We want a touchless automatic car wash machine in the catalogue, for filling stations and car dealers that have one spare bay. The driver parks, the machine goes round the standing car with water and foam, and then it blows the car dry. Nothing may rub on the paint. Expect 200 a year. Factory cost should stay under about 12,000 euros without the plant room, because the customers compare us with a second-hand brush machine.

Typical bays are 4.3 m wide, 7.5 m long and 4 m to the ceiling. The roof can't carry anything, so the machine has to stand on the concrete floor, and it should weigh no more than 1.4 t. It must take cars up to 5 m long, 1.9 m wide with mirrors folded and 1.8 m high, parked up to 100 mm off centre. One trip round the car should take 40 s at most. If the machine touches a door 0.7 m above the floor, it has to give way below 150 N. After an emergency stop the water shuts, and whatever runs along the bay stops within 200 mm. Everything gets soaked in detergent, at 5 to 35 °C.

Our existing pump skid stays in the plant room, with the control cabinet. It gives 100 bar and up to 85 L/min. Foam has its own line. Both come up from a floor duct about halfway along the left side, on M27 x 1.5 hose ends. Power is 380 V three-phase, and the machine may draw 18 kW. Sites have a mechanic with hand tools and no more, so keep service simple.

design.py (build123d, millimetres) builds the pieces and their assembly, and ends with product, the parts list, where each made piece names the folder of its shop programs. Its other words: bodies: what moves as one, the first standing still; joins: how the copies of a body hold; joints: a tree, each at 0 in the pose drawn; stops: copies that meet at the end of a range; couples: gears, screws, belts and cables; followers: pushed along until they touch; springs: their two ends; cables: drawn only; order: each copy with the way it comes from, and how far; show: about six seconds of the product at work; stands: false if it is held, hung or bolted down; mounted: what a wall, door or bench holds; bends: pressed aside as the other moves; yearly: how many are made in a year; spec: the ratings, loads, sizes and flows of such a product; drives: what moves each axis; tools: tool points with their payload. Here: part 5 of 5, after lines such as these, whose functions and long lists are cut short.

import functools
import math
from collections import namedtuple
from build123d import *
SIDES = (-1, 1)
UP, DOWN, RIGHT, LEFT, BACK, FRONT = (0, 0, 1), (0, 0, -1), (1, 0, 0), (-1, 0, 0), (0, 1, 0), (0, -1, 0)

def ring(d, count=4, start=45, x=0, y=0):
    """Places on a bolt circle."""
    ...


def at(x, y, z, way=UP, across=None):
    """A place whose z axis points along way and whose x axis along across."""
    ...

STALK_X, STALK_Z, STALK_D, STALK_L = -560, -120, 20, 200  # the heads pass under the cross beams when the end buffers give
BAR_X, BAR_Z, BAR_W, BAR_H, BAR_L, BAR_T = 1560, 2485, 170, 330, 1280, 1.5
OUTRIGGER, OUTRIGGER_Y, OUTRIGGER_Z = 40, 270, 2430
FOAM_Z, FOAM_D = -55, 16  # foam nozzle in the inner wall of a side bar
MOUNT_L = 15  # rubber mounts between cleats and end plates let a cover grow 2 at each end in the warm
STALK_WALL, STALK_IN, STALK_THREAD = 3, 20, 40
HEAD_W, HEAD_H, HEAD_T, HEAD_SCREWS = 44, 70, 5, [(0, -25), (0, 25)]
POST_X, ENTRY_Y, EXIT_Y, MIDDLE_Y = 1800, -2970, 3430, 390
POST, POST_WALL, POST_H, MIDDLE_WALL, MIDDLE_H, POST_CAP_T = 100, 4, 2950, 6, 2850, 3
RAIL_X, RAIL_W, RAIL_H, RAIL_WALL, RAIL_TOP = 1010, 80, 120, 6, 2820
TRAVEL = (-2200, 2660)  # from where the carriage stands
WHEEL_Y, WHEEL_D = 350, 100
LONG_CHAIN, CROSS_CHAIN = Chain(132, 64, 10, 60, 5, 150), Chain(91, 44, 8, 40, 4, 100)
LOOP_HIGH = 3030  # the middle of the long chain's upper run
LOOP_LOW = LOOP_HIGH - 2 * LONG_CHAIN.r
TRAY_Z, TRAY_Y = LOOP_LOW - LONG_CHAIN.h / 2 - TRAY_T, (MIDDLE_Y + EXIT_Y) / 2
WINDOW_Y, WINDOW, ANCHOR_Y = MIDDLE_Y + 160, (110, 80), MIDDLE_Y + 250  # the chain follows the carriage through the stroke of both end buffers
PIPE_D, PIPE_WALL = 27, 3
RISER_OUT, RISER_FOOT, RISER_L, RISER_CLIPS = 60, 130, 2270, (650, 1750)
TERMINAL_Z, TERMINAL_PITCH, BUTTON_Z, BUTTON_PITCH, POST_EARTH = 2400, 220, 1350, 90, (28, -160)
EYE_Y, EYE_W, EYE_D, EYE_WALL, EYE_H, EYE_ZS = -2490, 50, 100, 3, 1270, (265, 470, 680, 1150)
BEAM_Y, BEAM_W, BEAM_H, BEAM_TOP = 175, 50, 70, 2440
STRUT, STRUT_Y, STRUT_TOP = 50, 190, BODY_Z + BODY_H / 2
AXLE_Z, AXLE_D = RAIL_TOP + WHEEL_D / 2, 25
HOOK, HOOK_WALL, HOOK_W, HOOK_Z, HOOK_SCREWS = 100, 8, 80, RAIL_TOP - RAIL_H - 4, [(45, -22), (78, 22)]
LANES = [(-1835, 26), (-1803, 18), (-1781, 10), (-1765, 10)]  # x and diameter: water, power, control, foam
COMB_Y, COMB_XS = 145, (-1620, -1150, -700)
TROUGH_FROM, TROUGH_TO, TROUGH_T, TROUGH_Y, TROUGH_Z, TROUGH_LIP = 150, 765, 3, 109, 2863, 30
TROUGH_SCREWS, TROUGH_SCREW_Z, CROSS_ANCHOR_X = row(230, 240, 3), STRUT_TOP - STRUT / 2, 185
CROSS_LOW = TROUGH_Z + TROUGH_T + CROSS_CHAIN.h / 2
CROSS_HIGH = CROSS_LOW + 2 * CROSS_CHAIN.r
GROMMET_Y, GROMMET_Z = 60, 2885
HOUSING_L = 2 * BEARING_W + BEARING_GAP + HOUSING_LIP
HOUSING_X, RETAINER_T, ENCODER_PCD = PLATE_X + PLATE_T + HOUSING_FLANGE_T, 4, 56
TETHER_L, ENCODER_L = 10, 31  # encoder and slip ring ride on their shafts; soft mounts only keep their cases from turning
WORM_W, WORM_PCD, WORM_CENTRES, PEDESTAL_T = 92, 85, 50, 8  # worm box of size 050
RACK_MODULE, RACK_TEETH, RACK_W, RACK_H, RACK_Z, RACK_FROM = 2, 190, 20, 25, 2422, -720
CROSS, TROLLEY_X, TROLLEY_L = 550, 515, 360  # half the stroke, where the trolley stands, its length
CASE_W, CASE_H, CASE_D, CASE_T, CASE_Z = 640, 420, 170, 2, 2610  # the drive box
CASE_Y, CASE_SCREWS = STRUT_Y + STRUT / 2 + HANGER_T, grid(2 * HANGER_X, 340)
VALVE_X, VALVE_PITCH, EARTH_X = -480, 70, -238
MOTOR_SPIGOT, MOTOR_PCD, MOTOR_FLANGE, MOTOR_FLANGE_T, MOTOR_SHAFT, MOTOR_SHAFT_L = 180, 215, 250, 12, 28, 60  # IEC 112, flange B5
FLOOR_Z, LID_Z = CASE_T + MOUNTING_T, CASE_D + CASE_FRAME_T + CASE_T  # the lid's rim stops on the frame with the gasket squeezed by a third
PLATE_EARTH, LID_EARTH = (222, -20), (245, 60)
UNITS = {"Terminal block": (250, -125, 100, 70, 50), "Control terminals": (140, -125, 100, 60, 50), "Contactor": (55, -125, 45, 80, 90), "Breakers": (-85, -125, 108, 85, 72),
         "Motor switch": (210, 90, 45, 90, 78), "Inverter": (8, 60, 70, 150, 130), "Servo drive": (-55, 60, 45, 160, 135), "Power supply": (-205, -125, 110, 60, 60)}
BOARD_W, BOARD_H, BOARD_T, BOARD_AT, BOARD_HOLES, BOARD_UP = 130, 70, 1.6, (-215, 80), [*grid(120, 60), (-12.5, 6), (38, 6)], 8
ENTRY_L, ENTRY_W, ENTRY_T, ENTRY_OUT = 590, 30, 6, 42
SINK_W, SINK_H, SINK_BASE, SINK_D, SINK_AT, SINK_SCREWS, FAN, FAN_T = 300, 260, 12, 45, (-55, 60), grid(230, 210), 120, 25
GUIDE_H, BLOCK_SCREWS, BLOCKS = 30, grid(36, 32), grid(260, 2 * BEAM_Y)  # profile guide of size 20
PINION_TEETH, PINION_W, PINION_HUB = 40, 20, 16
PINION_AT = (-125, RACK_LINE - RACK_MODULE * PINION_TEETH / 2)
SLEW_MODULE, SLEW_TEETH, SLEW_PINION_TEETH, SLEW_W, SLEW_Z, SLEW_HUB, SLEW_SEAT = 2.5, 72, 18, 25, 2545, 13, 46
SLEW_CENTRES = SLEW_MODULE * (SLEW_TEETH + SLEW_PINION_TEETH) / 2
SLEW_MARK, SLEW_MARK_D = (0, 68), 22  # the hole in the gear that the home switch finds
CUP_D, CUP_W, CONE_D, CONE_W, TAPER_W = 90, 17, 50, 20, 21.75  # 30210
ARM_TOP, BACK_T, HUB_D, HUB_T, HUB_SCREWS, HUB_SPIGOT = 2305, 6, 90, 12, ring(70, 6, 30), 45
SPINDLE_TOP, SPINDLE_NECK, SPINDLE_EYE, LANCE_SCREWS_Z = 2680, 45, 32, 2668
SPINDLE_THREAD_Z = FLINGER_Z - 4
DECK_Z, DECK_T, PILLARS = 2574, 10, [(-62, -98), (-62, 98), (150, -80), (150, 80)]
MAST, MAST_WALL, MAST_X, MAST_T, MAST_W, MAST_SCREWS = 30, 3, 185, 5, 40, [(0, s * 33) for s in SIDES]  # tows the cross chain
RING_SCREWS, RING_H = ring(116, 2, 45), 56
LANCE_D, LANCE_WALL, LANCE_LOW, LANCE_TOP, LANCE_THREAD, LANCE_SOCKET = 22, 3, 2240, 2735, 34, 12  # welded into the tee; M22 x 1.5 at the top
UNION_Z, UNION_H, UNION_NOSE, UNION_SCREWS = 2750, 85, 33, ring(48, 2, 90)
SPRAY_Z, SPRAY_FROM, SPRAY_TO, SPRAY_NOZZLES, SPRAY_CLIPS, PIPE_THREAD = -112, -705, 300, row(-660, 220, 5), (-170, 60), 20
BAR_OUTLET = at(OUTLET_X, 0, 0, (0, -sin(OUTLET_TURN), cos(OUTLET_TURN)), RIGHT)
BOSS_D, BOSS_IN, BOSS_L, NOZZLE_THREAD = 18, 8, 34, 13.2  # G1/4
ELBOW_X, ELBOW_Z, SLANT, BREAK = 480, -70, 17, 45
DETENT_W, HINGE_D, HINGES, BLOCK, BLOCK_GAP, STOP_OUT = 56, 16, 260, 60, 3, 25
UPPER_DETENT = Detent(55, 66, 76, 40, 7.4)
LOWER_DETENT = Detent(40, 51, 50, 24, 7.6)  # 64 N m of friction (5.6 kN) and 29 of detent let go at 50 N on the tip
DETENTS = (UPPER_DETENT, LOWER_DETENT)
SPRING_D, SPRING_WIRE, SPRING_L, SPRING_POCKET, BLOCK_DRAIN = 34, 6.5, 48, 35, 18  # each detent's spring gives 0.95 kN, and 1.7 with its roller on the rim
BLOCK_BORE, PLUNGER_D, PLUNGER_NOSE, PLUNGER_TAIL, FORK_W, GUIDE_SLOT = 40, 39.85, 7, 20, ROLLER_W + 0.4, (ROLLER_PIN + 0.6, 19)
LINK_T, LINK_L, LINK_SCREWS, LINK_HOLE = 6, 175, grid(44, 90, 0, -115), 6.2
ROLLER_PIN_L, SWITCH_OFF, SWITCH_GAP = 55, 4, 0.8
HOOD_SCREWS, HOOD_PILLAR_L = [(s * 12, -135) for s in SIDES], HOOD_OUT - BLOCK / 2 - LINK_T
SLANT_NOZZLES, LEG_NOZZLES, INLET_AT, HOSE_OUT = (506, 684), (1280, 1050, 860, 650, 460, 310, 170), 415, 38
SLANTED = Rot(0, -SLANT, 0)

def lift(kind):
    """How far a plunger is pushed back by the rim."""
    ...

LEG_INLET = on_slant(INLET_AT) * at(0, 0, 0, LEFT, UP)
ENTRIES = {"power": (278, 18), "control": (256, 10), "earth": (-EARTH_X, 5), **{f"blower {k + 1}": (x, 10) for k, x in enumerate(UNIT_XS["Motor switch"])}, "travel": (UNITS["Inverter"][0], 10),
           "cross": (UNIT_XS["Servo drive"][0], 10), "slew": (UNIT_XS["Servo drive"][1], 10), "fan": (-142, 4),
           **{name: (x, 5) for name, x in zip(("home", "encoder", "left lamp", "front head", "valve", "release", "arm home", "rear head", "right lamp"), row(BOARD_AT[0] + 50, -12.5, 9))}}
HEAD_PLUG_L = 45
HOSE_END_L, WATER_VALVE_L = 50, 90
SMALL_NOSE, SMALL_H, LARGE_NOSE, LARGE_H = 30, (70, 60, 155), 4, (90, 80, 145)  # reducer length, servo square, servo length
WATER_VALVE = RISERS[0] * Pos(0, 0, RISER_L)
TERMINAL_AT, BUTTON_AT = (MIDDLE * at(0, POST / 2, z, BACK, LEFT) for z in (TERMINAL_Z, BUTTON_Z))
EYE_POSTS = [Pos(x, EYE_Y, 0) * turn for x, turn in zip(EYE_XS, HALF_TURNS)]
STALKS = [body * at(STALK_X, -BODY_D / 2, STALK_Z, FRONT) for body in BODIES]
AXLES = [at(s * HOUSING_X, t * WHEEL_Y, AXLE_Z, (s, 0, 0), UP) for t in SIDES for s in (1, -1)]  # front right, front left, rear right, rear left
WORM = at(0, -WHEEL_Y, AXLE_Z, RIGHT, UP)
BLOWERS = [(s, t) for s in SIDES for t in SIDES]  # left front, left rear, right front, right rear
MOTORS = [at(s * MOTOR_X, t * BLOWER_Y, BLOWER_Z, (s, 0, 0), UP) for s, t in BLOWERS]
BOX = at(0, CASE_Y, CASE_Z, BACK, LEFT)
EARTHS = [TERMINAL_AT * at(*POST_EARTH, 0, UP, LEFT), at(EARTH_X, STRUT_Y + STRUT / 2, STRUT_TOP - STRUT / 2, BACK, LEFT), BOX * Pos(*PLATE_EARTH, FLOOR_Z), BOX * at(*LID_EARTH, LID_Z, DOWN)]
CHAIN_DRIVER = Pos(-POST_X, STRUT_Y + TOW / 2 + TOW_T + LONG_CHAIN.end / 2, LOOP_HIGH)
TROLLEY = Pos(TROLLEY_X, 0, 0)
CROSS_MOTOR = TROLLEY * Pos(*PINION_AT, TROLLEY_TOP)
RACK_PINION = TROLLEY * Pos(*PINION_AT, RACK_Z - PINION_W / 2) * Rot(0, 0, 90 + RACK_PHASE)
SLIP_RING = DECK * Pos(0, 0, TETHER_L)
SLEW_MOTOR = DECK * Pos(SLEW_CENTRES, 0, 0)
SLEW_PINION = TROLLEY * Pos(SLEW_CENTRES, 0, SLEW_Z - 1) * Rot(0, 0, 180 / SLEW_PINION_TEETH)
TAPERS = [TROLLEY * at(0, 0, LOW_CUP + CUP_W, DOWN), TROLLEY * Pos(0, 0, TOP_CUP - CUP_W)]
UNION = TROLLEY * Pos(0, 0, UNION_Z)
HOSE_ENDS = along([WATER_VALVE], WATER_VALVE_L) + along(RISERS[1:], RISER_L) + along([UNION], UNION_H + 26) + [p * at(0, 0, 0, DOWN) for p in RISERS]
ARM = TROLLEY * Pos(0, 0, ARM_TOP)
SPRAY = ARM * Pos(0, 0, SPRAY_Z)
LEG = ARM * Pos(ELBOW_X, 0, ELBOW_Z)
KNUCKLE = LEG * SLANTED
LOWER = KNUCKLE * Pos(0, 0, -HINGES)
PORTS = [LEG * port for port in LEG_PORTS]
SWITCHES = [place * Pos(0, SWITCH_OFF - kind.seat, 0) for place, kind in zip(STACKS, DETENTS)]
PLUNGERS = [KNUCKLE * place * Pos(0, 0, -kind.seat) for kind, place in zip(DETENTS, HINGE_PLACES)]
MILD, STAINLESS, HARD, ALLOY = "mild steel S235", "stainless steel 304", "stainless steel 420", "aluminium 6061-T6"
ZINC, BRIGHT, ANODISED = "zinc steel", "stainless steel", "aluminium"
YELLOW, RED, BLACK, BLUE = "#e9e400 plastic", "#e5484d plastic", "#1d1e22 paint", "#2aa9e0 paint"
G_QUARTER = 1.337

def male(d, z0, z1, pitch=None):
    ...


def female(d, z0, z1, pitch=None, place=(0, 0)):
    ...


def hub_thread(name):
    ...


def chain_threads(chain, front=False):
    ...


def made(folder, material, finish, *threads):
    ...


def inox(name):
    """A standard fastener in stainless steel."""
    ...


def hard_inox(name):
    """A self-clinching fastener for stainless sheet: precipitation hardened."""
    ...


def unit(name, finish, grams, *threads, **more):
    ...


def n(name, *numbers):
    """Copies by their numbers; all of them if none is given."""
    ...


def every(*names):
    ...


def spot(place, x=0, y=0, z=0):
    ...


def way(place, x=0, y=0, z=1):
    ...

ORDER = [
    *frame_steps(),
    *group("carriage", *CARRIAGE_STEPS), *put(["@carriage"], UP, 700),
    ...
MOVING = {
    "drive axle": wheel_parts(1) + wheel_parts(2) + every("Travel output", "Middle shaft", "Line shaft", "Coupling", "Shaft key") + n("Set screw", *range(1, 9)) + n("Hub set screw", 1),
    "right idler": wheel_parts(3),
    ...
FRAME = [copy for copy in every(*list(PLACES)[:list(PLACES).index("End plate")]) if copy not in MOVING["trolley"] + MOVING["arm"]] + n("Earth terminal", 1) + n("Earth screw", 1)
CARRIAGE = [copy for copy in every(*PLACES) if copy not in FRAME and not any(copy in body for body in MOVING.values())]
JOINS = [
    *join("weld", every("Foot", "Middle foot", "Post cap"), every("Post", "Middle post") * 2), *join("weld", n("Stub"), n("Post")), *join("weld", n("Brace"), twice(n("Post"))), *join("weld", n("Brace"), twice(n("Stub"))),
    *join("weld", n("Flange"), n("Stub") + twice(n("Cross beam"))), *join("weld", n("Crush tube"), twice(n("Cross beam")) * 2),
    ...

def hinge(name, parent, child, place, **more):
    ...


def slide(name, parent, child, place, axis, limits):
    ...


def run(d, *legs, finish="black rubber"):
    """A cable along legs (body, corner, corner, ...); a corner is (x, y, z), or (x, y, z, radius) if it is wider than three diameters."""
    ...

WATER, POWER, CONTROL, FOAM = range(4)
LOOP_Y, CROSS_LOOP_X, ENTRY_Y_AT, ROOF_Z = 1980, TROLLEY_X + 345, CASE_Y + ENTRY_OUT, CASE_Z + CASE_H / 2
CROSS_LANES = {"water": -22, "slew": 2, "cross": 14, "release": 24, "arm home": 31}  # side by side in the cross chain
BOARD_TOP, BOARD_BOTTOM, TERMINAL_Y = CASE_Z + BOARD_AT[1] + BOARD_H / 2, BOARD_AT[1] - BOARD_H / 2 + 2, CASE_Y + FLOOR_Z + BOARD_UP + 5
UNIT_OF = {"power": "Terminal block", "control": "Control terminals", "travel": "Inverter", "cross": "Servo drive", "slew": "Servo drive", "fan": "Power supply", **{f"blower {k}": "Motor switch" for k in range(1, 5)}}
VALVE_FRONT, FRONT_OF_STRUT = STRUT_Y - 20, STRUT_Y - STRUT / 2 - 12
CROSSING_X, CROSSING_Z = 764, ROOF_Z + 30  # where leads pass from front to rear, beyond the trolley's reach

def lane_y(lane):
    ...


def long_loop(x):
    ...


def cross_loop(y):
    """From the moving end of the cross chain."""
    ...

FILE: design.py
def chain_bands(s):
    """The side bands of both chains, between their end brackets."""
    long, cross = LONG_CHAIN, CROSS_CHAIN
    x, y = s * (long.w - long.band) / 2 - POST_X, TROUGH_Y + s * (cross.w - cross.band) / 2
    return [run(1.5 * long.band, ("frame", (x, ANCHOR_Y + long.end / 2, LOOP_LOW), *long_loop(x)), ("carriage", (x, spot(CHAIN_DRIVER)[1] + long.end / 2, LOOP_HIGH)), finish="black plastic"),
            run(1.5 * cross.band, ("trolley", (TROLLEY_X + MAST_X + cross.end / 2, y, CROSS_HIGH), *cross_loop(y)), ("carriage", (CROSS_ANCHOR_X + cross.end / 2, y, CROSS_LOW)), finish="black plastic")]


def feed(lane, *start):
    """From the middle post into the tray, through the long chain, and along the tow arm."""
    x, bend = LANES[lane][0], 100 if lane == WATER else 3.2 * LANES[lane][1]
    return [("frame", *start, (x, ANCHOR_Y, LOOP_LOW), *long_loop(x)), ("carriage", (x, STRUT_Y + 60, LOOP_HIGH), (x, lane_y(lane), LOOP_HIGH, bend), (COMB_XS[-1] + 20, lane_y(lane), LOOP_HIGH))]


def water_hose():
    """Over the tray's wall into the long chain, in a bow behind the cross chain to its fixed end, and down onto the union."""
    x, y, z = spot(HOSE_ENDS[0], z=HOSE_END_L)
    lane, behind = TROUGH_Y + CROSS_LANES["water"], STRUT_Y + 15
    bow = [(-630, lane_y(WATER), LOOP_HIGH), (-540, behind - 30, LOOP_HIGH + 80), (-330, behind, LOOP_HIGH + 80), (-165, behind, LOOP_HIGH + 290), (-50, behind, LOOP_HIGH + 10), (20, lane, CROSS_LOW)]
    return run(LANES[WATER][1], *feed(WATER, (x, y, z), (x, y, LOOP_LOW + 150, 100), (LANES[WATER][0], ANCHOR_Y - 50, LOOP_LOW, 100)), ("carriage", *[(*p, 100) for p in bow], (CROSS_ANCHOR_X, lane, CROSS_LOW)),
               ("trolley", *cross_loop(lane)[::-1], (TROLLEY_X + 110, lane, CROSS_HIGH, 100), (TROLLEY_X, 0, CROSS_HIGH, 100), spot(HOSE_ENDS[2], z=HOSE_END_L)))


def through_window(lane, x, y, z):
    return feed(lane, (x, y, z), (x, y, z + 70), (LANES[lane][0], WINDOW_Y, TRAY_Z - 80), (LANES[lane][0], WINDOW_Y, LOOP_LOW))


def from_terminal_box(lane):
    return through_window(lane, LANES[lane][0], MIDDLE_Y + POST / 2 + 40, TERMINAL_Z + TERMINAL_PITCH / 2 - 10)


def into_box(name, y, z):
    """The last corners of a lead: from the lane at y, z through its grommet to its terminal."""
    x = -ENTRIES[name][0]
    corners = [*([(x, y, z)] if y else []), (x, ENTRY_Y_AT, z)]
    if name not in UNIT_OF:
        return [*corners, (x, ENTRY_Y_AT, ROOF_Z - 25), (x, TERMINAL_Y, BOARD_TOP + 20), (x, TERMINAL_Y, BOARD_TOP - 2)]
    middle, level, _, height, _ = UNITS[UNIT_OF[name]]
    if name in ("control", "fan"):
        corners, x = [*corners, (x, ENTRY_Y_AT, CASE_Z - 55), (-middle - 25, ENTRY_Y_AT, CASE_Z - 55)], -middle - 25
    return [*corners, (x, ENTRY_Y_AT, CASE_Z + level + height / 2)]


def lead(name, y, z, *corners, before=()):
    return run(ENTRIES[name][1], *before, ("carriage", *corners, *into_box(name, y, z)))


def to_trolley(name, corners, rise, back=None, z=CROSS_LOW):
    """Up to the height of the mast's head at rise (x, y from the pivot), through the cross chain, and under the rear strut to the box."""
    y, x, under = TROUGH_Y + CROSS_LANES[name], TROLLEY_X + rise[0], CROSS_HIGH - 25
    chain = [*corners, (x, rise[1], under), (x, y, under), (TROLLEY_X + MAST_X - 25, y, CROSS_HIGH), *cross_loop(y)]
    turn = [(back, y, CROSS_LOW), (back, CASE_Y + 7, z)] if back else []
    return lead(name, CASE_Y + 7 if back else y, z, (CROSS_ANCHOR_X, y, CROSS_LOW), *turn, before=[("trolley", *chain)])


def from_blower(k):
    s, t = BLOWERS[k - 1]
    x, y, z = spot(MOTORS[k - 1], 150, 0, -100)
    high, back = ROOF_Z + 50 + 12 * (s > 0), 332 if t > 0 else 346
    across = [(x, y, CROSSING_Z), (s * CROSSING_X, y + 60, CROSSING_Z), (s * CROSSING_X, back, CROSSING_Z)] if t < 0 else [(x, y, high)]
    return lead(f"blower {k}", back, high, (x, y, z), *across, (x - s * 100, back, high))


def from_lamp(name, s, y):
    x, z = s * (CROSSING_X if s > 0 else 742), ROOF_Z - 22
    return lead(name, y, ROOF_Z + 85, (s * BAR_X, 35 - BAR_L / 2, OUTRIGGER_Z), (s * BAR_X, -OUTRIGGER_Y, OUTRIGGER_Z), (s * 420, -OUTRIGGER_Y, OUTRIGGER_Z), (s * 420, -OUTRIGGER_Y, z),
                (x, -OUTRIGGER_Y + 90, z), (x, y, z), (s * 500, y, ROOF_Z + 85))


def from_head(name, k, y, *corners):
    x, inside, z = spot(STALKS[k], z=-STALK_IN - HEAD_PLUG_L - 20)
    return lead(name, y, ROOF_Z + 85, spot(STALKS[k], z=-STALK_IN - HEAD_PLUG_L), (x, inside, z), (x, inside, ROOF_Z - 10), *corners)


def foam_hose(s):
    x, z, down = VALVE_X + 12 * s, ROOF_Z + 20, s * 385
    over = [(x, CASE_Y + 15, z), (down - 90, CASE_Y + 15, z)] if s > 0 else []
    return run(LANES[FOAM][1], ("carriage", (x, VALVE_FRONT, STRUT_TOP + 25), (x, 132, STRUT_TOP + 25), (x, 132, z), *over, (down, OUTRIGGER_Y, z), (down, OUTRIGGER_Y, OUTRIGGER_Z),
                                (s * BAR_X, OUTRIGGER_Y, OUTRIGGER_Z), (s * BAR_X, 0, OUTRIGGER_Z), (s * (BAR_X - BAR_W / 2 + 24), 0, OUTRIGGER_Z)), finish="blue plastic")


def from_eye(post, k):
    y = 18 * k - 27
    corners = [(EYE_W / 2 - 26, 0, EYE_ZS[k]), (-17, 0, EYE_ZS[k]), (-17, y, EYE_ZS[k] - 80), (-17, y, 130), (0, y, 50), (0, y, 0)]
    return run(4, ("frame", *[spot(post, *p) for p in corners]))


def edge(name, x):
    """A terminal on the side of a unit that faces the gap between the two rows."""
    _, y, _, h, _ = UNITS[name]
    return x, y - math.copysign(h / 2, y)


def jumper(d, start, end, gap, depth, finish="grey plastic"):
    """Inside the drive box, along the gap between the rows; x and y are the box's."""
    corners = (start, end) if start[0] == end[0] else (start, (start[0], gap), (end[0], gap), end)
    return run(d, ("carriage", *[spot(BOX, x, y, FLOOR_Z + depth) for x, y in corners]), finish=finish)


def barrel(k, out=18):
    return spot(EARTHS[k], 0, -out, 3)


def earth_lead(body, *corners):
    return run(5, (body, *corners), finish="green plastic")


def release_lead(k, *corners):
    """The corners on the knuckle, ending in the side of a switch."""
    return [spot(KNUCKLE, *p) for p in corners] + [spot(SWITCHES[k], 4, 0, 8)]


# Supply rails
#   380 V 3~ with neutral and earth, 50 A: from the cabinet to the terminal box on the middle post (isolator, fuses), by the power cable 5 x 10 mm2 to the terminal block in the drive box.
#   Earth: a lead of its own to the middle post, the chassis, the mounting plate and the lid, and a core to each motor.
#   24 V 4 A: from the power supply (breaker C6) to the heat sink's fan and the sensor board (fuse 3 A).
# Loads, their drivers and their leads
#   blowers 1 to 4, 4 kW 8 A each: a motor switch each, behind two contactors 18 A, started one after the other, whose coils run through the motors' thermal switches; leads 4 x 1.5 + 2 x 0.75 mm2
#   travel motor, 0.55 kW 1.6 A, and its brake: inverter with brake relay (breaker C6, three poles); lead 4 x 1 + 2 x 0.75 mm2, screened
#   cross and slew servos, 8 and 14 A peak, with their encoders and brakes: one servo drive each (breaker C6); hybrid leads
#   travel encoder, two home switches, two ultrasonic heads, two release switches in series (through the slip ring): inputs of the sensor board
#   two lamps 0.4 A each, foam valve 0.35 A: outputs of the sensor board
#   water valve 0.75 A: from the terminal box
#   control cable 18 x 0.5 mm2: the cabinet's bus, the board's signals and both stop channels
# The stop chain runs through the stop button, a second one on the cabinet, and the release switches, whose signal the board hands straight to the safety relay.
#   Opened, it drops both contactors, opens safe torque off on the inverter and both servo drives, lets all three brakes close, shuts the water valve and stops the pump.
# Pre-soak and wax are dosed into the water at the pump skid, and go on from the arm.
# Pressure hoses are SAE 100R17, 210 bar: DN16 may bend at R100, and DN10 at R65.
CABLES = [
    water_hose(),
    # The hose past the knuckle makes a hump in the beam, and is still slack with both hinges at their stops.
    run(16, ("arm", spot(SPRAY * BAR_OUTLET, 55, 0, HOSE_OUT), (*spot(SPRAY * BAR_OUTLET, 95, 0, HOSE_OUT), 70), (*spot(ARM, 295, -27, -10), 70)),
        ("knuckle", (*spot(KNUCKLE, -50, 0, -60), 100), (*spot(KNUCKLE, -50, 0, -HINGES - 12), 100)), ("leg", (*spot(LEG * SLANTED, -HOSE_OUT, 0, 68 - INLET_AT), 100), spot(LEG * SLANTED, -HOSE_OUT, 0, 55 - INLET_AT))),
    run(LANES[FOAM][1], *through_window(FOAM, *spot(HOSE_ENDS[1], z=HOSE_END_L)), ("carriage", (VALVE_X - VALVE_PITCH / 2 + 10, lane_y(FOAM), LOOP_HIGH)), finish="blue plastic"),
    *map(foam_hose, SIDES),
    *[run(LANES[lane][1], ("frame", spot(end, z=HOSE_END_L), spot(end, z=RISER_FOOT))) for lane, end in zip((WATER, FOAM), HOSE_ENDS[3:])],
    *[band for s in SIDES for band in chain_bands(s)],
    lead("power", None, ROOF_Z + 72, (-440, lane_y(POWER), LOOP_HIGH), (-440, lane_y(POWER), ROOF_Z + 72), before=from_terminal_box(POWER)),
    lead("control", None, ROOF_Z + 48, (-330, lane_y(CONTROL), LOOP_HIGH), (-212, FRONT_OF_STRUT, LOOP_HIGH), (-212, FRONT_OF_STRUT, ROOF_Z + 48), before=from_terminal_box(CONTROL)),
    run(6, ("frame", spot(BUTTON_AT, 0, BUTTON_PITCH / 2 - 10, 20), spot(TERMINAL_AT, 0, 10 - TERMINAL_PITCH / 2, 20))),
    run(5, ("frame", *[spot(WATER_VALVE, x, y, 37) for x, y in ((0, 84), (0, 110), (POST / 2 + RISER_OUT - 45, 110))])),
    *[from_eye(post, k) for post in EYE_POSTS for k in range(len(EYE_ZS))],
    *map(from_blower, range(1, 5)),
    lead("travel", 360, ROOF_Z + 50, spot(WORM, -120, -WORM_CENTRES, -90), (-90, -300, ROOF_Z - 10), (-755, -300, ROOF_Z - 10), (-755, 360, ROOF_Z - 10), (-500, 360, ROOF_Z + 50)),
    to_trolley("cross", [spot(CROSS_MOTOR, z=SMALL_H[0] + SMALL_H[2] + 46), spot(TROLLEY, *PINION_AT, 2800), spot(TROLLEY, -45, 44, 2800), spot(TROLLEY, -45, 44, 2900)], (95, 44)),
    to_trolley("slew", [spot(SLEW_MOTOR, z=LARGE_H[0] + LARGE_H[2] + 46)], (SLEW_CENTRES, 0)),
    to_trolley("arm home", [spot(TROLLEY, *SLEW_MARK, DECK_Z + 44), spot(TROLLEY, *SLEW_MARK, 2760), spot(TROLLEY, -10, 43, 2820), spot(TROLLEY, -10, 43, 2870)], (65, 20), 140),
    to_trolley("release", [spot(SLIP_RING, 10, 42, RING_H), spot(TROLLEY, 10, 42, 2900)], (80, 30), 128, CROSS_LOW - 13),
    run(3.4, ("arm", spot(SLIP_RING, -16, 29, RING_H + 12), *[spot(TROLLEY, *p) for p in ((-16, 29, SPINDLE_TOP + 16), (0, 13.5, SPINDLE_TOP + 16), (0, 13.5, ARM_TOP - 25), (45, 43, ARM_TOP - 25), (380, 43, ARM_TOP - 25))]),
        ("knuckle", *release_lead(0, (-75, 44, -10), (-45, 44, SWITCH_OFF - UPPER_DETENT.seat)))),
    run(3.4, ("knuckle", spot(SWITCHES[0], -4, 0, 8), *release_lead(1, (36, 44, SWITCH_OFF - UPPER_DETENT.seat), (42, 42, -100), (44, 22, -150), (44, 22, LOWER_DETENT.seat - SWITCH_OFF - HINGES)))),
    lead("home", 300, ROOF_Z + 85, (-RAIL_X, 0, HOOK_Z - 44.2), (-RAIL_X, 0, HOOK_Z - 80), (-955, GROMMET_Y, HOOK_Z - 80), (-955, GROMMET_Y, GROMMET_Z), (-730, GROMMET_Y, GROMMET_Z), (-730, 300, GROMMET_Z), (-600, 300, ROOF_Z + 85)),
    lead("encoder", 308, ROOF_Z + 85, (30 - HOUSING_X + HOUSING_L, WHEEL_Y - 36, AXLE_Z), (30 - HOUSING_X + HOUSING_L, 280, AXLE_Z), (-790, 280, ROOF_Z + 85), (-700, 308, ROOF_Z + 85)),
    from_lamp("left lamp", -1, 316), from_lamp("right lamp", 1, 300),
    *[run(5, ("carriage", spot(stalk, z=STALK_L + HEAD_T), spot(stalk, z=12 - STALK_IN))) for stalk in STALKS],
    from_head("front head", 0, 324, (-728, -330, ROOF_Z + 2), (-728, 324, ROOF_Z + 2), (-500, 324, ROOF_Z + 85)), from_head("rear head", 1, 310, (450, 310, ROOF_Z + 85)),
    lead("valve", 332, ROOF_Z + 85, (VALVE_X + VALVE_PITCH / 2 - 10, STRUT_Y, STRUT_TOP + 50), (-180, STRUT_Y, STRUT_TOP + 50), (-180, FRONT_OF_STRUT, STRUT_TOP + 25), (-180, FRONT_OF_STRUT, ROOF_Z + 78), (-180, 332, ROOF_Z + 78), (-60, 332, ROOF_Z + 85)),
    lead("fan", None, ROOF_Z + 42, *[(45 - SINK_AT[0], CASE_Y - SINK_D - FAN_T / 2, z) for z in (CASE_Z + SINK_AT[1] + FAN / 2, ROOF_Z + 42)]),
    earth_lead("frame", spot(TERMINAL_AT, POST_EARTH[0], 10 - TERMINAL_PITCH / 2, 3), barrel(0)),
    earth_lead("carriage", barrel(1), barrel(1, 50), (EARTH_X, ENTRY_Y_AT, barrel(1, 50)[2]), spot(BOX, -EARTH_X, 100, ENTRY_OUT), spot(BOX, -EARTH_X, 20, FLOOR_Z + 12), spot(BOX, *edge("Terminal block", -EARTH_X), FLOOR_Z + 12)),
    earth_lead("carriage", barrel(2), spot(BOX, *edge("Terminal block", PLATE_EARTH[0]), FLOOR_Z + 3)),
    earth_lead("carriage", barrel(3), barrel(3, 140), spot(BOX, LID_EARTH[0], 0, 110), spot(BOX, LID_EARTH[0], -110, 110), spot(BOX, LID_EARTH[0], -110, FLOOR_Z + UNITS["Terminal block"][4])),
    *[jumper(6, edge(a, u), edge(b, v), gap, depth) for a, u, b, v, gap, depth in (
        ("Terminal block", 210, "Contactor", 60, -62, 22), ("Terminal block", 218, "Contactor", 10, -54, 22), ("Terminal block", 226, "Breakers", -40, -46, 22),
        ("Contactor", 65, "Motor switch", 210, -20, 52), ("Contactor", 55, "Motor switch", 164, -10, 52), ("Contactor", 15, "Motor switch", 118, -45, 66), ("Contactor", 5, "Motor switch", 72, -35, 66),
        ("Breakers", -50, "Inverter", 8, -48, 45), ("Breakers", -60, "Servo drive", -60, 0, 45), ("Breakers", -110, "Servo drive", -110, 0, 45), ("Breakers", -130, "Power supply", -200, -58, 22))],
    *[jumper(4, edge("Control terminals", 100 + 8 * k), end, 6 * k - 70, 12) for k, end in enumerate((
        edge("Contactor", 70), edge("Contactor", 20), (BOARD_AT[0] + 15, BOARD_BOTTOM), edge("Servo drive", -95), edge("Servo drive", -40), edge("Inverter", 30)))],
    jumper(4, edge("Power supply", BOARD_AT[0] - 40), (BOARD_AT[0] - 40, BOARD_BOTTOM), 0, 12, "red plastic"),
]

product = {
    "name": "Overhead touchless car wash",
    "yearly": 200,
    "pieces": {
        "Foot": made("foot", MILD, ZINC),
        "Middle foot": made("middle_foot", MILD, ZINC),
        "Post": made("post", MILD, ZINC),
        "Middle post": made("middle_post", MILD, ZINC),
        "Post cap": made("post_cap", MILD, ZINC),
        "Stub": made("stub", MILD, ZINC),
        "Brace": made("brace", MILD, ZINC),
        "Flange": made("flange", MILD, ZINC),
        "Cross beam": made("cross_beam", MILD, ZINC),
        "Crush tube": made("crush_tube", MILD, ZINC),
        "Flange bolt": {"bought": "ISO4017 M12x40"},
        "Flange nut": {"bought": "ISO7040 M12"},
        "Anchor": unit("floor anchor M16 x 125 with nut and washer", "zinc steel", 120),
        "Rail": made("rail", MILD, ZINC),
        "Rail end": made("rail_end", MILD, ZINC),
        "Rail shoe": made("rail_shoe", MILD, ZINC),
        "Rail bolt": {"bought": "ISO4017 M12x130"},
        "Rail washer": {"bought": "ISO7089 M12"},
        "Rail nut": {"bought": "ISO7040 M12"},
        "Rail stop": made("rail_stop", MILD, ZINC),
        "End buffer": unit("cellular polyurethane buffer 50 x 80 with M8 stud", "black rubber", 100, male(8, 0, -10)),
        "Shelf": made("shelf", MILD, ZINC),
        "Tray": made("tray", MILD, ZINC),
        "Tray screw": inox("ISO7380 M6x10"),
        "Chain anchor": unit("fixed end of a self-supporting energy chain, 112 x 50 inside, R150, 3.2 m long", "black plastic", 240, *chain_threads(LONG_CHAIN)),
        "Anchor screw": inox("ISO4762 M5x14"),
        "Riser": made("riser", STAINLESS, BRIGHT, male(PIPE_D, 0, PIPE_THREAD, 1.5), male(PIPE_D, RISER_L, RISER_L - PIPE_THREAD, 1.5)),
        "Riser clip": made("riser_clip", STAINLESS, BRIGHT),
        "Clip screw": inox("ISO4762 M6x10"),
        "Hose end": unit("crimped hose end M27 x 1.5 with O-ring face, 250 bar", "stainless steel", 160, female(PIPE_D, -16, 0, 1.5)),
        "Hose seal": {"bought": "ORING 18x2", "material": "rubber NBR"},
        "Water valve": unit("solenoid valve DN16, normally shut, closes in 0.1 s, 24 V 18 W, 150 bar", "stainless steel", 1500, female(PIPE_D, -16, 0, 1.5), male(PIPE_D, WATER_VALVE_L, WATER_VALVE_L - 20, 1.5)),
        "Terminal box": unit("terminal box IP66 with 50 A fuses and isolator, 380 V", "light grey plastic", 1100),
        "Stop button": unit("emergency stop button in a box, two channels, 24 V", "red plastic", 200),
        "Post screw": inox("ISO4762 M6x10"),
        "Entry foot": made("entry_foot", MILD, BLUE),
        "Entry post": made("entry_post", MILD, BLUE),
        "Entry cap": made("entry_cap", MILD, BLUE),
        "Photo eye": unit("through-beam photo eye M18, 24 V", "black plastic", 40, male(18, 0, -26, 1)),
        "Side ranger": unit("ultrasonic ranging sensor M18, 1.5 m, 24 V", "black plastic", 40, male(18, 0, -26, 1)),
        "Floor guide": unit("rubber lane guide 1020 x 110 x 35", "black rubber", 3200),
        "Wheel chock": unit("rubber wheel stop 600 x 150 x 85", "black rubber", 4800),
        "Floor screw": unit("concrete screw anchor 10 x 90 with flanged head", "zinc steel", 30),
        "End plate": made("end_plate", MILD, ZINC),
        "Front beam": made("front_beam", MILD, ZINC),
        "Rear beam": made("rear_beam", MILD, ZINC),
        "Front strut": made("front_strut", MILD, ZINC),
        "Rear strut": made("rear_strut", MILD, ZINC),
        "Outrigger pad": made("outrigger_pad", MILD, ZINC),
        "Pad screw": inox("ISO4762 M8x20"),
        "Outrigger": made("outrigger", MILD, ZINC),
        "Outrigger plug": made("outrigger_plug", MILD, ZINC),
        "Edge grommet": unit("open grommet 17 x 22 for a wall of 4, EPDM", "black rubber", 2),
        "Pedestal": made("pedestal", MILD, ZINC),
        "Stop lug": made("stop_lug", MILD, ZINC),
        "Buffer": unit("rubber buffer 40 x 30 with M8 stud", "black rubber", 70, male(8, 0, -10)),
        "Hanger": made("hanger", MILD, ZINC),
        "Hook": made("hook", MILD, ZINC),
        "Hook screw": inox("ISO4762 M8x16"),
        "Home switch": unit("inductive switch M12, quasi-flush, range 8, 24 V", "nickel", 30, male(12, 0, 36, 1)),
        "Switch nut": inox("ISO4035 M12x1"),
        "Tow arm": made("tow_arm", MILD, ZINC),
        "Tow plate": made("tow_plate", MILD, ZINC),
        "Hose comb": made("hose_comb", MILD, ZINC),
        "Lane grommet": unit("split rubber grommet for four lines, EPDM", "black rubber", 25),
        "Chain driver": unit("moving end of a self-supporting energy chain, 112 x 50 inside, R150, 3.2 m long", "black plastic", 240, *chain_threads(LONG_CHAIN, True)),
        "Driver screw": inox("ISO4762 M5x14"),
        "Trough": made("trough", STAINLESS, BRIGHT),
        "Trough screw": inox("ISO7380 M6x10"),
        "Cross chain end": unit("end bracket of an energy chain, 75 x 30 inside, R100, 1 m long", "black plastic", 90, *chain_threads(CROSS_CHAIN)),
        "Cross chain screw": inox("ISO4762 M4x14"),
        "Cable bush": unit("push-in cable bush 24, EPDM", "black rubber", 6),
        "Foam valve": unit("solenoid valve with two outlets, 24 V 8 W, 10 bar", "brass", 450),
        "Valve screw": inox("ISO4762 M5x8"),
        "Axle housing": made("axle_housing", ALLOY, ANODISED),
        "Bearing retainer": made("bearing_retainer", STAINLESS, BRIGHT),
        "Housing screw": inox("ISO4762 M8x25"),
        "Bearing outer": unit("sealed ball bearing 6205-2RS", "steel", 85),
        "Bearing inner": unit("sealed ball bearing 6205-2RS", "steel", 45),
        "Axle": made("axle", STAINLESS, BRIGHT),
        "Wheel spacer": made("wheel_spacer", STAINLESS, BRIGHT),
        "Wheel": made("wheel", "PA6", "#e8e4d4 plastic"),
        "Tyre": made("tyre", "TPU", "#e8e4d4 plastic"),
        "Wheel key": unit("parallel key DIN 6885 A 8 x 7 x 70", "steel", 29),
        "End washer": made("end_washer", STAINLESS, BRIGHT),
        "End screw": inox("ISO4017 M10x25"),
        "Travel gearmotor": unit("brake motor 0.55 kW 380 V, brake 2 N m, with worm gear 15:1, size 050", "#5d7fa3 paint", 13900, *[female(8, WORM_W / 2, WORM_W / 2 - 14, place=p) for p in ring(WORM_PCD)]),
        "Travel output": unit("brake motor 0.55 kW 380 V, brake 2 N m, with worm gear 15:1, size 050", "steel", 600, hub_thread("Travel output")),
        "Gearbox screw": inox("ISO4762 M8x20"),
        "Middle shaft": made("middle_shaft", STAINLESS, BRIGHT),
        "Line shaft": made("line_shaft", STAINLESS, BRIGHT),
        "Coupling": made("coupling", STAINLESS, BRIGHT),
        "Shaft key": unit("parallel key DIN 6885 A 8 x 7 x 40", "steel", 17),
        "Set screw": inox("ISO4026 M6x8"),
        "Encoder case": unit("absolute multi-turn encoder with IO-Link, hollow shaft 25, 24 V", "black plastic", 280),
        "Encoder hub": unit("absolute multi-turn encoder with IO-Link, hollow shaft 25, 24 V", "steel", 120, hub_thread("Encoder hub")),
        "Encoder screw": inox("ISO4762 M4x35"),
        "Tether mount": unit("rubber mount 10 x 10, M4 male and female", "black rubber", 3, male(4, 0, -6), female(4, TETHER_L, TETHER_L - 5)),
        "Scroll": made("scroll", STAINLESS, BRIGHT),
        "Inlet cheek": made("inlet_cheek", STAINLESS, BRIGHT),
        "Motor cheek": made("motor_cheek", STAINLESS, BRIGHT),
        "Motor plate": made("motor_plate", STAINLESS, BRIGHT),
        "Plate screw": inox("ISO4762 M6x16"),
        "Vane": made("vane", STAINLESS, BRIGHT),
        "Blower motor": unit("induction motor IEC 112 B5, 4 kW 380 V 2900 rpm, IP55, with thermal switch", "#5d7fa3 paint", 33500),
        "Blower shaft": unit("induction motor IEC 112 B5, 4 kW 380 V 2900 rpm, IP55, with thermal switch", "steel", 450, female(10, MOTOR_SHAFT_L, MOTOR_SHAFT_L - 25)),
        "Blower key": unit("parallel key DIN 6885 A 8 x 7 x 40", "steel", 17),
        "Impeller": unit("forward-curved impeller 300 x 120, right-handed, bore 28, for 3000 rpm, balanced to G6.3", "aluminium", 2000),
        "Left impeller": unit("forward-curved impeller 300 x 120, left-handed, bore 28, for 3000 rpm, balanced to G6.3", "aluminium", 2000),
        "Motor screw": inox("ISO4017 M12x25"),
        "Blower screw": inox("ISO4762 M6x16"),
        "Inlet ring": unit("inlet ring for an impeller of 300", "aluminium", 220),
        "Inlet guard": unit("wire inlet guard 274, gaps of 6", "stainless steel", 210),
        "Guard screw": inox("ISO7380 M4x10"),
        "Drive box": made("drive_box", STAINLESS, BRIGHT),
        "Box end": made("box_end", STAINLESS, BRIGHT),
        "Box frame": made("box_frame", STAINLESS, BRIGHT),
        "Mounting plate": made("mounting_plate", ALLOY, "aluminium"),
        "Box lid": made("box_lid", STAINLESS, BRIGHT),
        "Lid rim": made("lid_rim", STAINLESS, BRIGHT),
        "Lid gasket": made("lid_gasket", "foam", "black rubber"),
        "Box screw": inox("ISO4762 M6x14"),
        "Lid screw": inox("ISO7380 M5x10"),
        "Terminal block": unit("distribution block, five poles, 10 mm2 in, 380 V 63 A", "light grey plastic", 350),
        "Control terminals": unit("terminal strip, 18 ways of 5.2, 24 V", "light grey plastic", 180),
        "Breakers": unit("circuit breakers on a rail, one three-pole and three one-pole, C6, 380 V", "white plastic", 750),
        "Motor switch": unit("motor protection switch 6.3 to 10 A, 380 V", "white plastic", 330),
        "Contactor": unit("contactor 18 A, coil 24 V", "white plastic", 480),
        "Inverter": unit("cold-plate inverter 0.75 kW 380 V with safe torque off and brake relay", "dark grey plastic", 1300),
        "Servo drive": unit("cold-plate servo drive 750 W with safe torque off and brake output", "dark grey plastic", 1100),
        "Power supply": unit("power supply 24 V 4 A", "aluminium", 400),
        "Unit screw": inox("ISO4762 M4x8"),
        "Heat sink": unit("heat sink 300 x 260 x 45, anodised, with guarded IP68 fan 24 V 5 W, 0.08 K/W", "black paint", 4100, *[female(5, 0, 10, place=p) for p in SINK_SCREWS]),
        "Sink screw": inox("ISO4762 M5x16"),
        "Standoff": unit("hexagon spacer M3 x 8, male and female", "nickel", 2, male(3, 0, -5), female(3, BOARD_UP, BOARD_UP - 6)),
        "Sensor board": made("sensor_board", "FR4", "green plastic"),
        "Board screw": inox("ISO7380 M3x6"),
        "Entry plate": unit("cable entry plate IP66 with rubber grommets and strain relief", "black plastic", 220),
        "Entry screw": inox("ISO4762 M4x12"),
        "Entry nut": hard_inox("CLINCH M4"),
        "Earth terminal": unit("ring terminal M5 for 6 mm2", "tinned copper", 2),
        "Earth screw": inox("ISO4762 M5x6"),
        "Earth stud": hard_inox("STUD M5x10"),
        "Earth nut": inox("ISO7040 M5"),
        "Guide rail": unit("dry-running linear guide, size 20, 1460 long with two blocks", "stainless steel", 3200),
        "Guide block": unit("dry-running linear guide, size 20, 1460 long with two blocks", "dark grey plastic", 300, *[female(5, GUIDE_H, GUIDE_H - 10, place=p) for p in BLOCK_SCREWS]),
        "Guide screw": inox("ISO4762 M5x14"),
        "Rack": made("rack", STAINLESS, BRIGHT),
        "Rack screw": inox("ISO4762 M6x14"),
        "Trolley plate": made("trolley_plate", ALLOY, ANODISED),
        "Block screw": inox("ISO4762 M5x20"),
        "Cross gearmotor": unit("servo gearmotor, planetary reducer 20:1 size 60 with long bearing nose, 400 W with absolute encoder and brake", "black paint", 3000),
        "Cross output": unit("servo gearmotor, planetary reducer 20:1 size 60 with long bearing nose, 400 W with absolute encoder and brake", "steel", 100, female(5, -1, -13.5)),
        "Cross motor screw": inox("ISO4762 M5x20"),
        "Rack pinion": made("rack_pinion", HARD, BRIGHT),
        "Cross key": unit("parallel key DIN 6885 A 5 x 5 x 25", "steel", 5),
        "Cross washer": unit("shaft end washer 5.3 x 20 x 2", "stainless steel", 5),
        "Cross end screw": inox("ISO4762 M5x12"),
        "Pinion guard": made("pinion_guard", "PA12", "grey plastic"),
        "Pinion guard screw": inox("ISO4762 M5x12"),
        "Pivot housing": made("pivot_housing", ALLOY, ANODISED),
        "Lip seal": unit("radial shaft seal 55 x 90 x 8 NBR", "black rubber", 55),
        "Top seal": unit("radial shaft seal 60 x 90 x 8 NBR", "black rubber", 50),
        "Bearing cup": unit("cup of a tapered roller bearing 30210", "steel", 190),
        "Bearing cone": unit("cone of a tapered roller bearing 30210", "steel", 350),
        "Seal sleeve": made("seal_sleeve", STAINLESS, BRIGHT),
        "Pivot cap": made("pivot_cap", STAINLESS, BRIGHT),
        "Pivot screw": inox("ISO4762 M8x45"),
        "Grease nipple": unit("grease nipple DIN 71412 A, M8 x 1", "stainless steel", 4, male(8, 0, -5.5, 1)),
        "Spindle": made("spindle", STAINLESS, BRIGHT, male(CONE_D, SLEW_Z - SLEW_HUB - ARM_TOP, SPINDLE_THREAD_Z - ARM_TOP, 1.5)),
        "Spindle flange": made("spindle_flange", STAINLESS, BRIGHT),
        "Saddle lug": made("saddle_lug", STAINLESS, BRIGHT),
        "Flinger": made("flinger", STAINLESS, BRIGHT),
        "Locknut": unit("self-locking bearing nut GUK 10, M50 x 1.5", "steel", 170, female(CONE_D, 0, 14, 1.5)),

        "Slew gear": made("slew_gear", "alloy steel 42CrMo4", "blackened steel"),
        "Slew key": unit("parallel key DIN 6885 A 10 x 8 x 32", "steel", 19),
        "Gear case": made("gear_case", "PA12", "grey plastic"),
        "Gear case screw": inox("TAPPING 4.2x22"),
        "Case insert": {"bought": "INSERT M6x6"},
        "Case nipple": unit("grease nipple DIN 71412 A, M6", "stainless steel", 3, male(6, 0, -5.5)),
        "Pillar": made("pillar", STAINLESS, BRIGHT),
        "Deck": made("deck", ALLOY, ANODISED),
        "Deck washer": unit("thick washer DIN 7349 M10 A2", "stainless steel", 13),
        "Deck screw": inox("ISO4762 M10x25"),
        "Mast foot": made("mast_foot", STAINLESS, BRIGHT),
        "Mast": made("mast", STAINLESS, BRIGHT),
        "Mast head": made("mast_head", STAINLESS, BRIGHT),
        "Mast screw": inox("ISO4762 M8x16"),
        "Slew gearmotor": unit("servo gearmotor, planetary reducer 25:1 size 90, 750 W with absolute encoder and brake", "black paint", 7000),
        "Slew output": unit("servo gearmotor, planetary reducer 25:1 size 90, 750 W with absolute encoder and brake", "steel", 200, female(6, -1, -16)),
        "Slew motor screw": inox("ISO4762 M6x20"),
        "Slew pinion": made("slew_pinion", "alloy steel 42CrMo4", "blackened steel"),
        "Pinion key": unit("parallel key DIN 6885 A 6 x 6 x 22", "steel", 6),
        "Slew washer": unit("shaft end washer 6.4 x 28 x 3", "stainless steel", 14),
        "Slew end screw": inox("ISO4762 M6x16"),
        "Slip ring stator": unit("through-bore slip ring, bore 45, 6 ways 24 V 2 A", "black paint", 600),
        "Slip ring rotor": unit("through-bore slip ring, bore 45, 6 ways 24 V 2 A", "aluminium", 350, hub_thread("Slip ring rotor")),
        "Hub set screw": inox("ISO4026 M5x6"),
        "Ring screw": inox("ISO4762 M4x8"),
        "Lance": made("lance", STAINLESS, BRIGHT, male(LANCE_D, LANCE_TOP - LANCE_LOW, LANCE_TOP - LANCE_LOW - LANCE_THREAD, 1.5)),
        "Lance screw": inox("ISO4026 M5x12"),
        "Lance nut": unit("sealing lock nut M22 x 1.5 with PTFE ring, 250 bar", "stainless steel", 30, female(LANCE_D, 0, 10, 1.5)),
        "Union case": unit("rotary union DN16, 200 bar, stainless", "stainless steel", 1400, male(PIPE_D, UNION_H + 26, UNION_H + 6, 1.5), *[female(6, UNION_H, UNION_H - 12, place=p) for p in UNION_SCREWS]),
        "Union rotor": unit("rotary union DN16, 200 bar, stainless", "stainless steel", 300, female(LANCE_D, -UNION_NOSE, 20 - UNION_NOSE, 1.5)),
        "Union stay": made("union_stay", STAINLESS, BRIGHT),
        "Stay screw": inox("ISO4762 M6x14"),
        "Arm back": made("arm_back", STAINLESS, BLACK),
        "Arm cheek": made("arm_cheek", STAINLESS, BLACK),
        "Hub screw": inox("ISO4762 M8x18"),
        "Spray bar": made("spray_bar", STAINLESS, BRIGHT),
        "Bar clip": made("bar_clip", STAINLESS, BRIGHT),
        "Tee": made("tee", STAINLESS, BRIGHT),
        "Nozzle boss": made("nozzle_boss", STAINLESS, BRIGHT),
        "Pipe plug": made("pipe_plug", STAINLESS, BRIGHT),
        "Roof nozzle": unit("flat fan nozzle G1/4, 25 degrees, size 035, 8 L/min at 100 bar", "stainless steel", 18, male(NOZZLE_THREAD, 0, -11, G_QUARTER)),
        "Leg nozzle": unit("flat fan nozzle G1/4, 40 degrees, size 02, 4.6 L/min at 100 bar", "stainless steel", 18, male(NOZZLE_THREAD, 0, -11, G_QUARTER)),
        "Elbow block": made("elbow_block", HARD, BRIGHT),
        "Elbow screw": inox("ISO7380 M8x20"),
        "Spring block": made("spring_block", STAINLESS, BRIGHT),
        "Link": made("link", STAINLESS, BRIGHT),
        "Lower link": made("lower_link", STAINLESS, BRIGHT),
        "Link screw": inox("ISO7380 M6x16"),
        "Upper friction ring": unit("friction ring of a torque limiter, 76 x 40 x 2, friction 0.3 wet", "dark grey plastic", 13),
        "Lower friction ring": unit("friction ring of a torque limiter, 50 x 24 x 2, friction 0.3 wet", "dark grey plastic", 6),
        "Plunger": made("plunger", "phosphor bronze", "bronze"),
        "Roller": unit("sealed yoke track roller NATV 10, corrosion protected", "steel", 72),
        "Roller pin": unit("hardened pin 10 f7 x 55, martensitic stainless", "stainless steel", 34),
        "Upper spring": unit("stainless compression spring, wire 6.5, ground ends, 34 x 53 free length, 190 N/mm", "stainless steel", 125),
        "Lower spring": unit("stainless compression spring, wire 6.5, ground ends, 34 x 53 free length, 190 N/mm", "stainless steel", 125),
        "Hinge pin": made("hinge_pin", STAINLESS, BRIGHT),
        "Upper disc spring": unit("stack of 2 x 2 stainless disc springs DIN 2093 A 31.5, 8.4 free length", "stainless steel", 31),
        "Lower disc spring": unit("stack of 2 x 2 stainless disc springs DIN 2093 A 31.5, 8.4 free length", "stainless steel", 31),
        "Hinge washer": made("hinge_washer", STAINLESS, BRIGHT),
        "Hinge screw": inox("ISO7380 M10x20"),
        "Release switch": unit("inductive switch M8, short, for ferrous targets only, range 1.5, normally open, 24 V", "nickel", 12, male(8, 0, 12, 1)),
        "Release nut": inox("ISO4035 M8x1"),
        "Hood pillar": unit("hexagon spacer M6 x 20, male and female", "stainless steel", 12, male(6, 0, 0.5 - LINK_T), female(6, HOOD_PILLAR_L, HOOD_PILLAR_L - 12)),
        "Hood": made("hood", "rubber EPDM", "black rubber"),
        "Hood screw": inox("ISO7380 M6x12"),
        "Leg block": made("leg_block", HARD, BRIGHT),
        "Leg pipe": made("leg_pipe", STAINLESS, BRIGHT),
        "Leg plug": made("leg_plug", STAINLESS, BRIGHT),
        "Tip plug": made("tip_plug", STAINLESS, BRIGHT),
        "Leg screw": inox("ISO7380 M10x25"),
        "Hose elbow": unit("weld-on elbow with push-in hose coupling DN10, 250 bar", "stainless steel", 150, material=STAINLESS),
        "Front sleeve": made("front_sleeve", "foam", RED),
        "Rear sleeve": made("rear_sleeve", "foam", RED),
        "Nozzle guard": made("nozzle_guard", "acetal (POM)", "black plastic"),
        "Cover": made("cover", "ASA", YELLOW),
        "Badge": made("badge", "acrylic", "#3b3d6e plastic"),
        "Cleat": made("cleat", STAINLESS, BRIGHT),
        "Cover mount": unit("rubber mount 20 x 15, M6 male and female", "black rubber", 15, male(6, 0, -10), female(6, MOUNT_L, MOUNT_L - 7)),
        "Cleat screw": inox("ISO4762 M6x16"),
        "Stalk": made("stalk", STAINLESS, BRIGHT, male(STALK_D, -STALK_IN, STALK_THREAD - STALK_IN, 1.5)),
        "Stalk plate": made("stalk_plate", STAINLESS, BRIGHT),
        "Stalk backing": made("stalk_backing", STAINLESS, BRIGHT),
        "Stalk nut": inox("ISO4035 M20x1.5"),
        "Ultrasonic head": unit("ultrasonic ranging sensor, 3 m, 24 V", "grey plastic", 190, *[female(4, 0, 10, place=p) for p in HEAD_SCREWS]),
        "Head screw": inox("ISO4762 M4x12"),
        "Head plug": unit("keyed M12 socket for a bore of 14, with the plug of its lead, IP67", "black plastic", 25),
        "Pod": made("pod", "ASA", YELLOW),
        "Pod stay": made("pod_stay", ALLOY, ANODISED, male(8, -2.5, -10)),
        "Pod washer": unit("large washer ISO 7093 M8 A2", "stainless steel", 6),
        "Pod screw": inox("ISO7380 M8x20"),
        "Side bar": made("side_bar", STAINLESS, BRIGHT),
        "Side bar screw": inox("ISO7380 M10x12"),
        "Lamp cap": made("lamp_cap", "acetal (POM)", "#dfe2e6 plastic"),
        "Blank cap": made("blank_cap", "acetal (POM)", "#dfe2e6 plastic"),
        "Cap screw": inox("ISO7380 M4x12"),
        "Lamp": unit("LED lamp, flush, 150 mm, 24 V 9 W, IP67", "white plastic", 300),
        "Lamp screw": inox("ISO7380 M4x16"),
        "Foam nozzle": unit("bulkhead foam nozzle M16 x 1.5 with clamped ball swivel, 60 degrees", "stainless steel", 60, male(FOAM_D, 0, -24, 1.5)),
        "Foam nut": inox("ISO4035 M16x1.5"),
    },
    "bodies": {"frame": FRAME, "carriage": CARRIAGE, **MOVING},
    "joins": JOINS,
    "joints": [
        slide("travel", "frame", "carriage", Pos(0, 0, RAIL_TOP), BACK, TRAVEL),
        hinge("drive axle", "carriage", "drive axle", WORM),
        hinge("right idler", "carriage", "right idler", AXLES[2]),
        hinge("left idler", "carriage", "left idler", AXLES[3]),
        *[hinge(f"blower {k}", "carriage", f"impeller {k}", MOTORS[k - 1]) for k in range(1, 5)],
        slide("cross", "carriage", "trolley", TROLLEY * Pos(0, 0, BEAM_TOP), RIGHT, (-CROSS - TROLLEY_X, CROSS - TROLLEY_X)),
        hinge("rack pinion", "trolley", "rack pinion", RACK_PINION),
        hinge("rotation", "trolley", "arm", TAPERS[1]),
        hinge("slew pinion", "trolley", "slew pinion", SLEW_PINION),
        hinge("breakaway out", "arm", "knuckle", LEG * at(0, 0, 0, FRONT), range=(-BREAK, BREAK), holds_by=["Roller-1", "Elbow block-1"]),
        hinge("breakaway side", "knuckle", "leg", LOWER * at(0, 0, 0, RIGHT), range=(-BREAK, BREAK), holds_by=["Roller-2", "Leg block-1"]),
        *[slide(name, "knuckle", name, place, way(place, z=-1), (0, lift(kind) + 0.5)) for name, kind, place in zip(("upper plunger", "lower plunger"), DETENTS, PLUNGERS)],
    ],
    "stops": [
        {"joint": "travel", "at": TRAVEL[0], "between": ["Tyre-1", "End buffer-3"]},
        {"joint": "travel", "at": TRAVEL[1], "between": ["Tyre-3", "End buffer-4"]},
        *[{"joint": "cross", "at": s * CROSS - TROLLEY_X, "between": ["Trolley plate-1", buffer]} for s, buffer in zip(SIDES, n("Buffer"))],
        *[{"joint": joint, "at": s * BREAK, "between": [block, "Spring block-1"]} for joint, block in (("breakaway out", "Elbow block-1"), ("breakaway side", "Leg block-1")) for s in SIDES],
    ],
    "couples": [
        *[{"follows": joint, "drive": "travel", "between": pair, "friction": True} for joint, *pair in (("drive axle", "Tyre-1", "Rail-2"), ("right idler", "Tyre-3", "Rail-2"), ("left idler", "Tyre-4", "Rail-1"))],
        {"follows": "rack pinion", "drive": "cross", "ratio": math.degrees(2 / (RACK_MODULE * PINION_TEETH)), "between": ["Rack pinion-1", "Rack-1"]},
        {"follows": "slew pinion", "drive": "rotation", "ratio": -SLEW_TEETH / SLEW_PINION_TEETH, "between": ["Slew pinion-1", "Slew gear-1"]},
    ],
    "followers": [{"joint": "upper plunger", "between": ["Roller-1", "Elbow block-1"], "toward": -1}, {"joint": "lower plunger", "between": ["Roller-2", "Leg block-1"], "toward": -1}],
    "springs": [{"copy": copy, "from": ["knuckle", spot(place, z=-PLUNGER_TAIL - SPRING_L)], "to": [body, spot(place, z=-PLUNGER_TAIL)]}
                for copy, body, place in zip(every("Upper spring", "Lower spring"), ("upper plunger", "lower plunger"), PLUNGERS)],
    "bends": [["Hood-1", copy] for copy in every("Front sleeve", "Rear sleeve", "Leg block", "Leg screw", "Leg pipe") + n("Hose elbow", 2)],
    "drives": [
        {"joint": "travel", "by": ["Travel gearmotor-1", "Travel output-1"], "rated": 800, "peak": 1200, "speed": 550, "brake": True},
        {"joint": "cross", "by": ["Cross gearmotor-1", "Cross output-1"], "rated": 570, "peak": 1100, "speed": 300, "brake": True},  # 1.27 N m x 20 x 0.9 on a pinion of 80; it needs 400
        {"joint": "rotation", "by": ["Slew gearmotor-1", "Slew output-1"], "rated": 210, "peak": 420, "speed": 90, "brake": True},  # 2.39 N m x 100 x 0.88; it needs 50, and the drive limits the peak
        *[{"joint": f"blower {k}", "by": [f"Blower motor-{k}", f"Blower shaft-{k}"], "rated": 13, "peak": 29, "speed": 17400} for k in range(1, 5)],
    ],
    "tools": [{"on": "Leg pipe-1", "at": spot(PORTS[3]), "payload_kg": 19}],
    "cables": CABLES,
    "order": ORDER,
    "show": [
        {"move": {"travel": 1500}, "seconds": 0.8},
        {"move": {"rotation": 90}, "seconds": 0.6},
        {"move": {"cross": -2 * TROLLEY_X}, "seconds": 0.6},
        {"move": {"rotation": 180}, "seconds": 0.6},
        {"move": {"travel": -2000}, "seconds": 1.6},
        {"move": {"rotation": 270}, "seconds": 0.6},
        {"move": {"cross": 0}, "seconds": 0.6},
        {"move": {"rotation": 360}, "seconds": 0.6},
        {"move": {"travel": 0, **{f"blower {k + 1}": 1440 * s * t for k, (s, t) in enumerate(BLOWERS)}}, "seconds": 1},
    ],
    "stands": False,
    # All of these lie on the floor, and are anchored into it.
    "mounted": every("Foot", "Middle foot", "Entry foot", "Anchor", "Floor guide", "Wheel chock", "Floor screw"),
    "spec": {
        "grams": 1150000,
        "volts": 380,
        "watts": 18000,
        "flows": [  # 100 bar at the pump leave 88 at the nozzles: 37 L/min from the beam and 39 from the leg
            {"of": "water", "bar": 100, "in": spot(HOSE_ENDS[3], z=HOSE_END_L - 5), "out": spot(HOSE_ENDS[0], z=HOSE_END_L - 5), "bore": 12},
            {"of": "water", "bar": 100, "in": spot(UNION, z=UNION_H + 70), "out": spot(SPRAY * BAR_OUTLET, 50, 0, HOSE_OUT), "bore": 8},
            {"of": "water", "bar": 100, "in": spot(LEG * LEG_INLET, 50, 0, HOSE_OUT), "out": spot(PORTS[-1], z=BOSS_IN + BOSS_L), "bore": 5},
        ],
    },
}
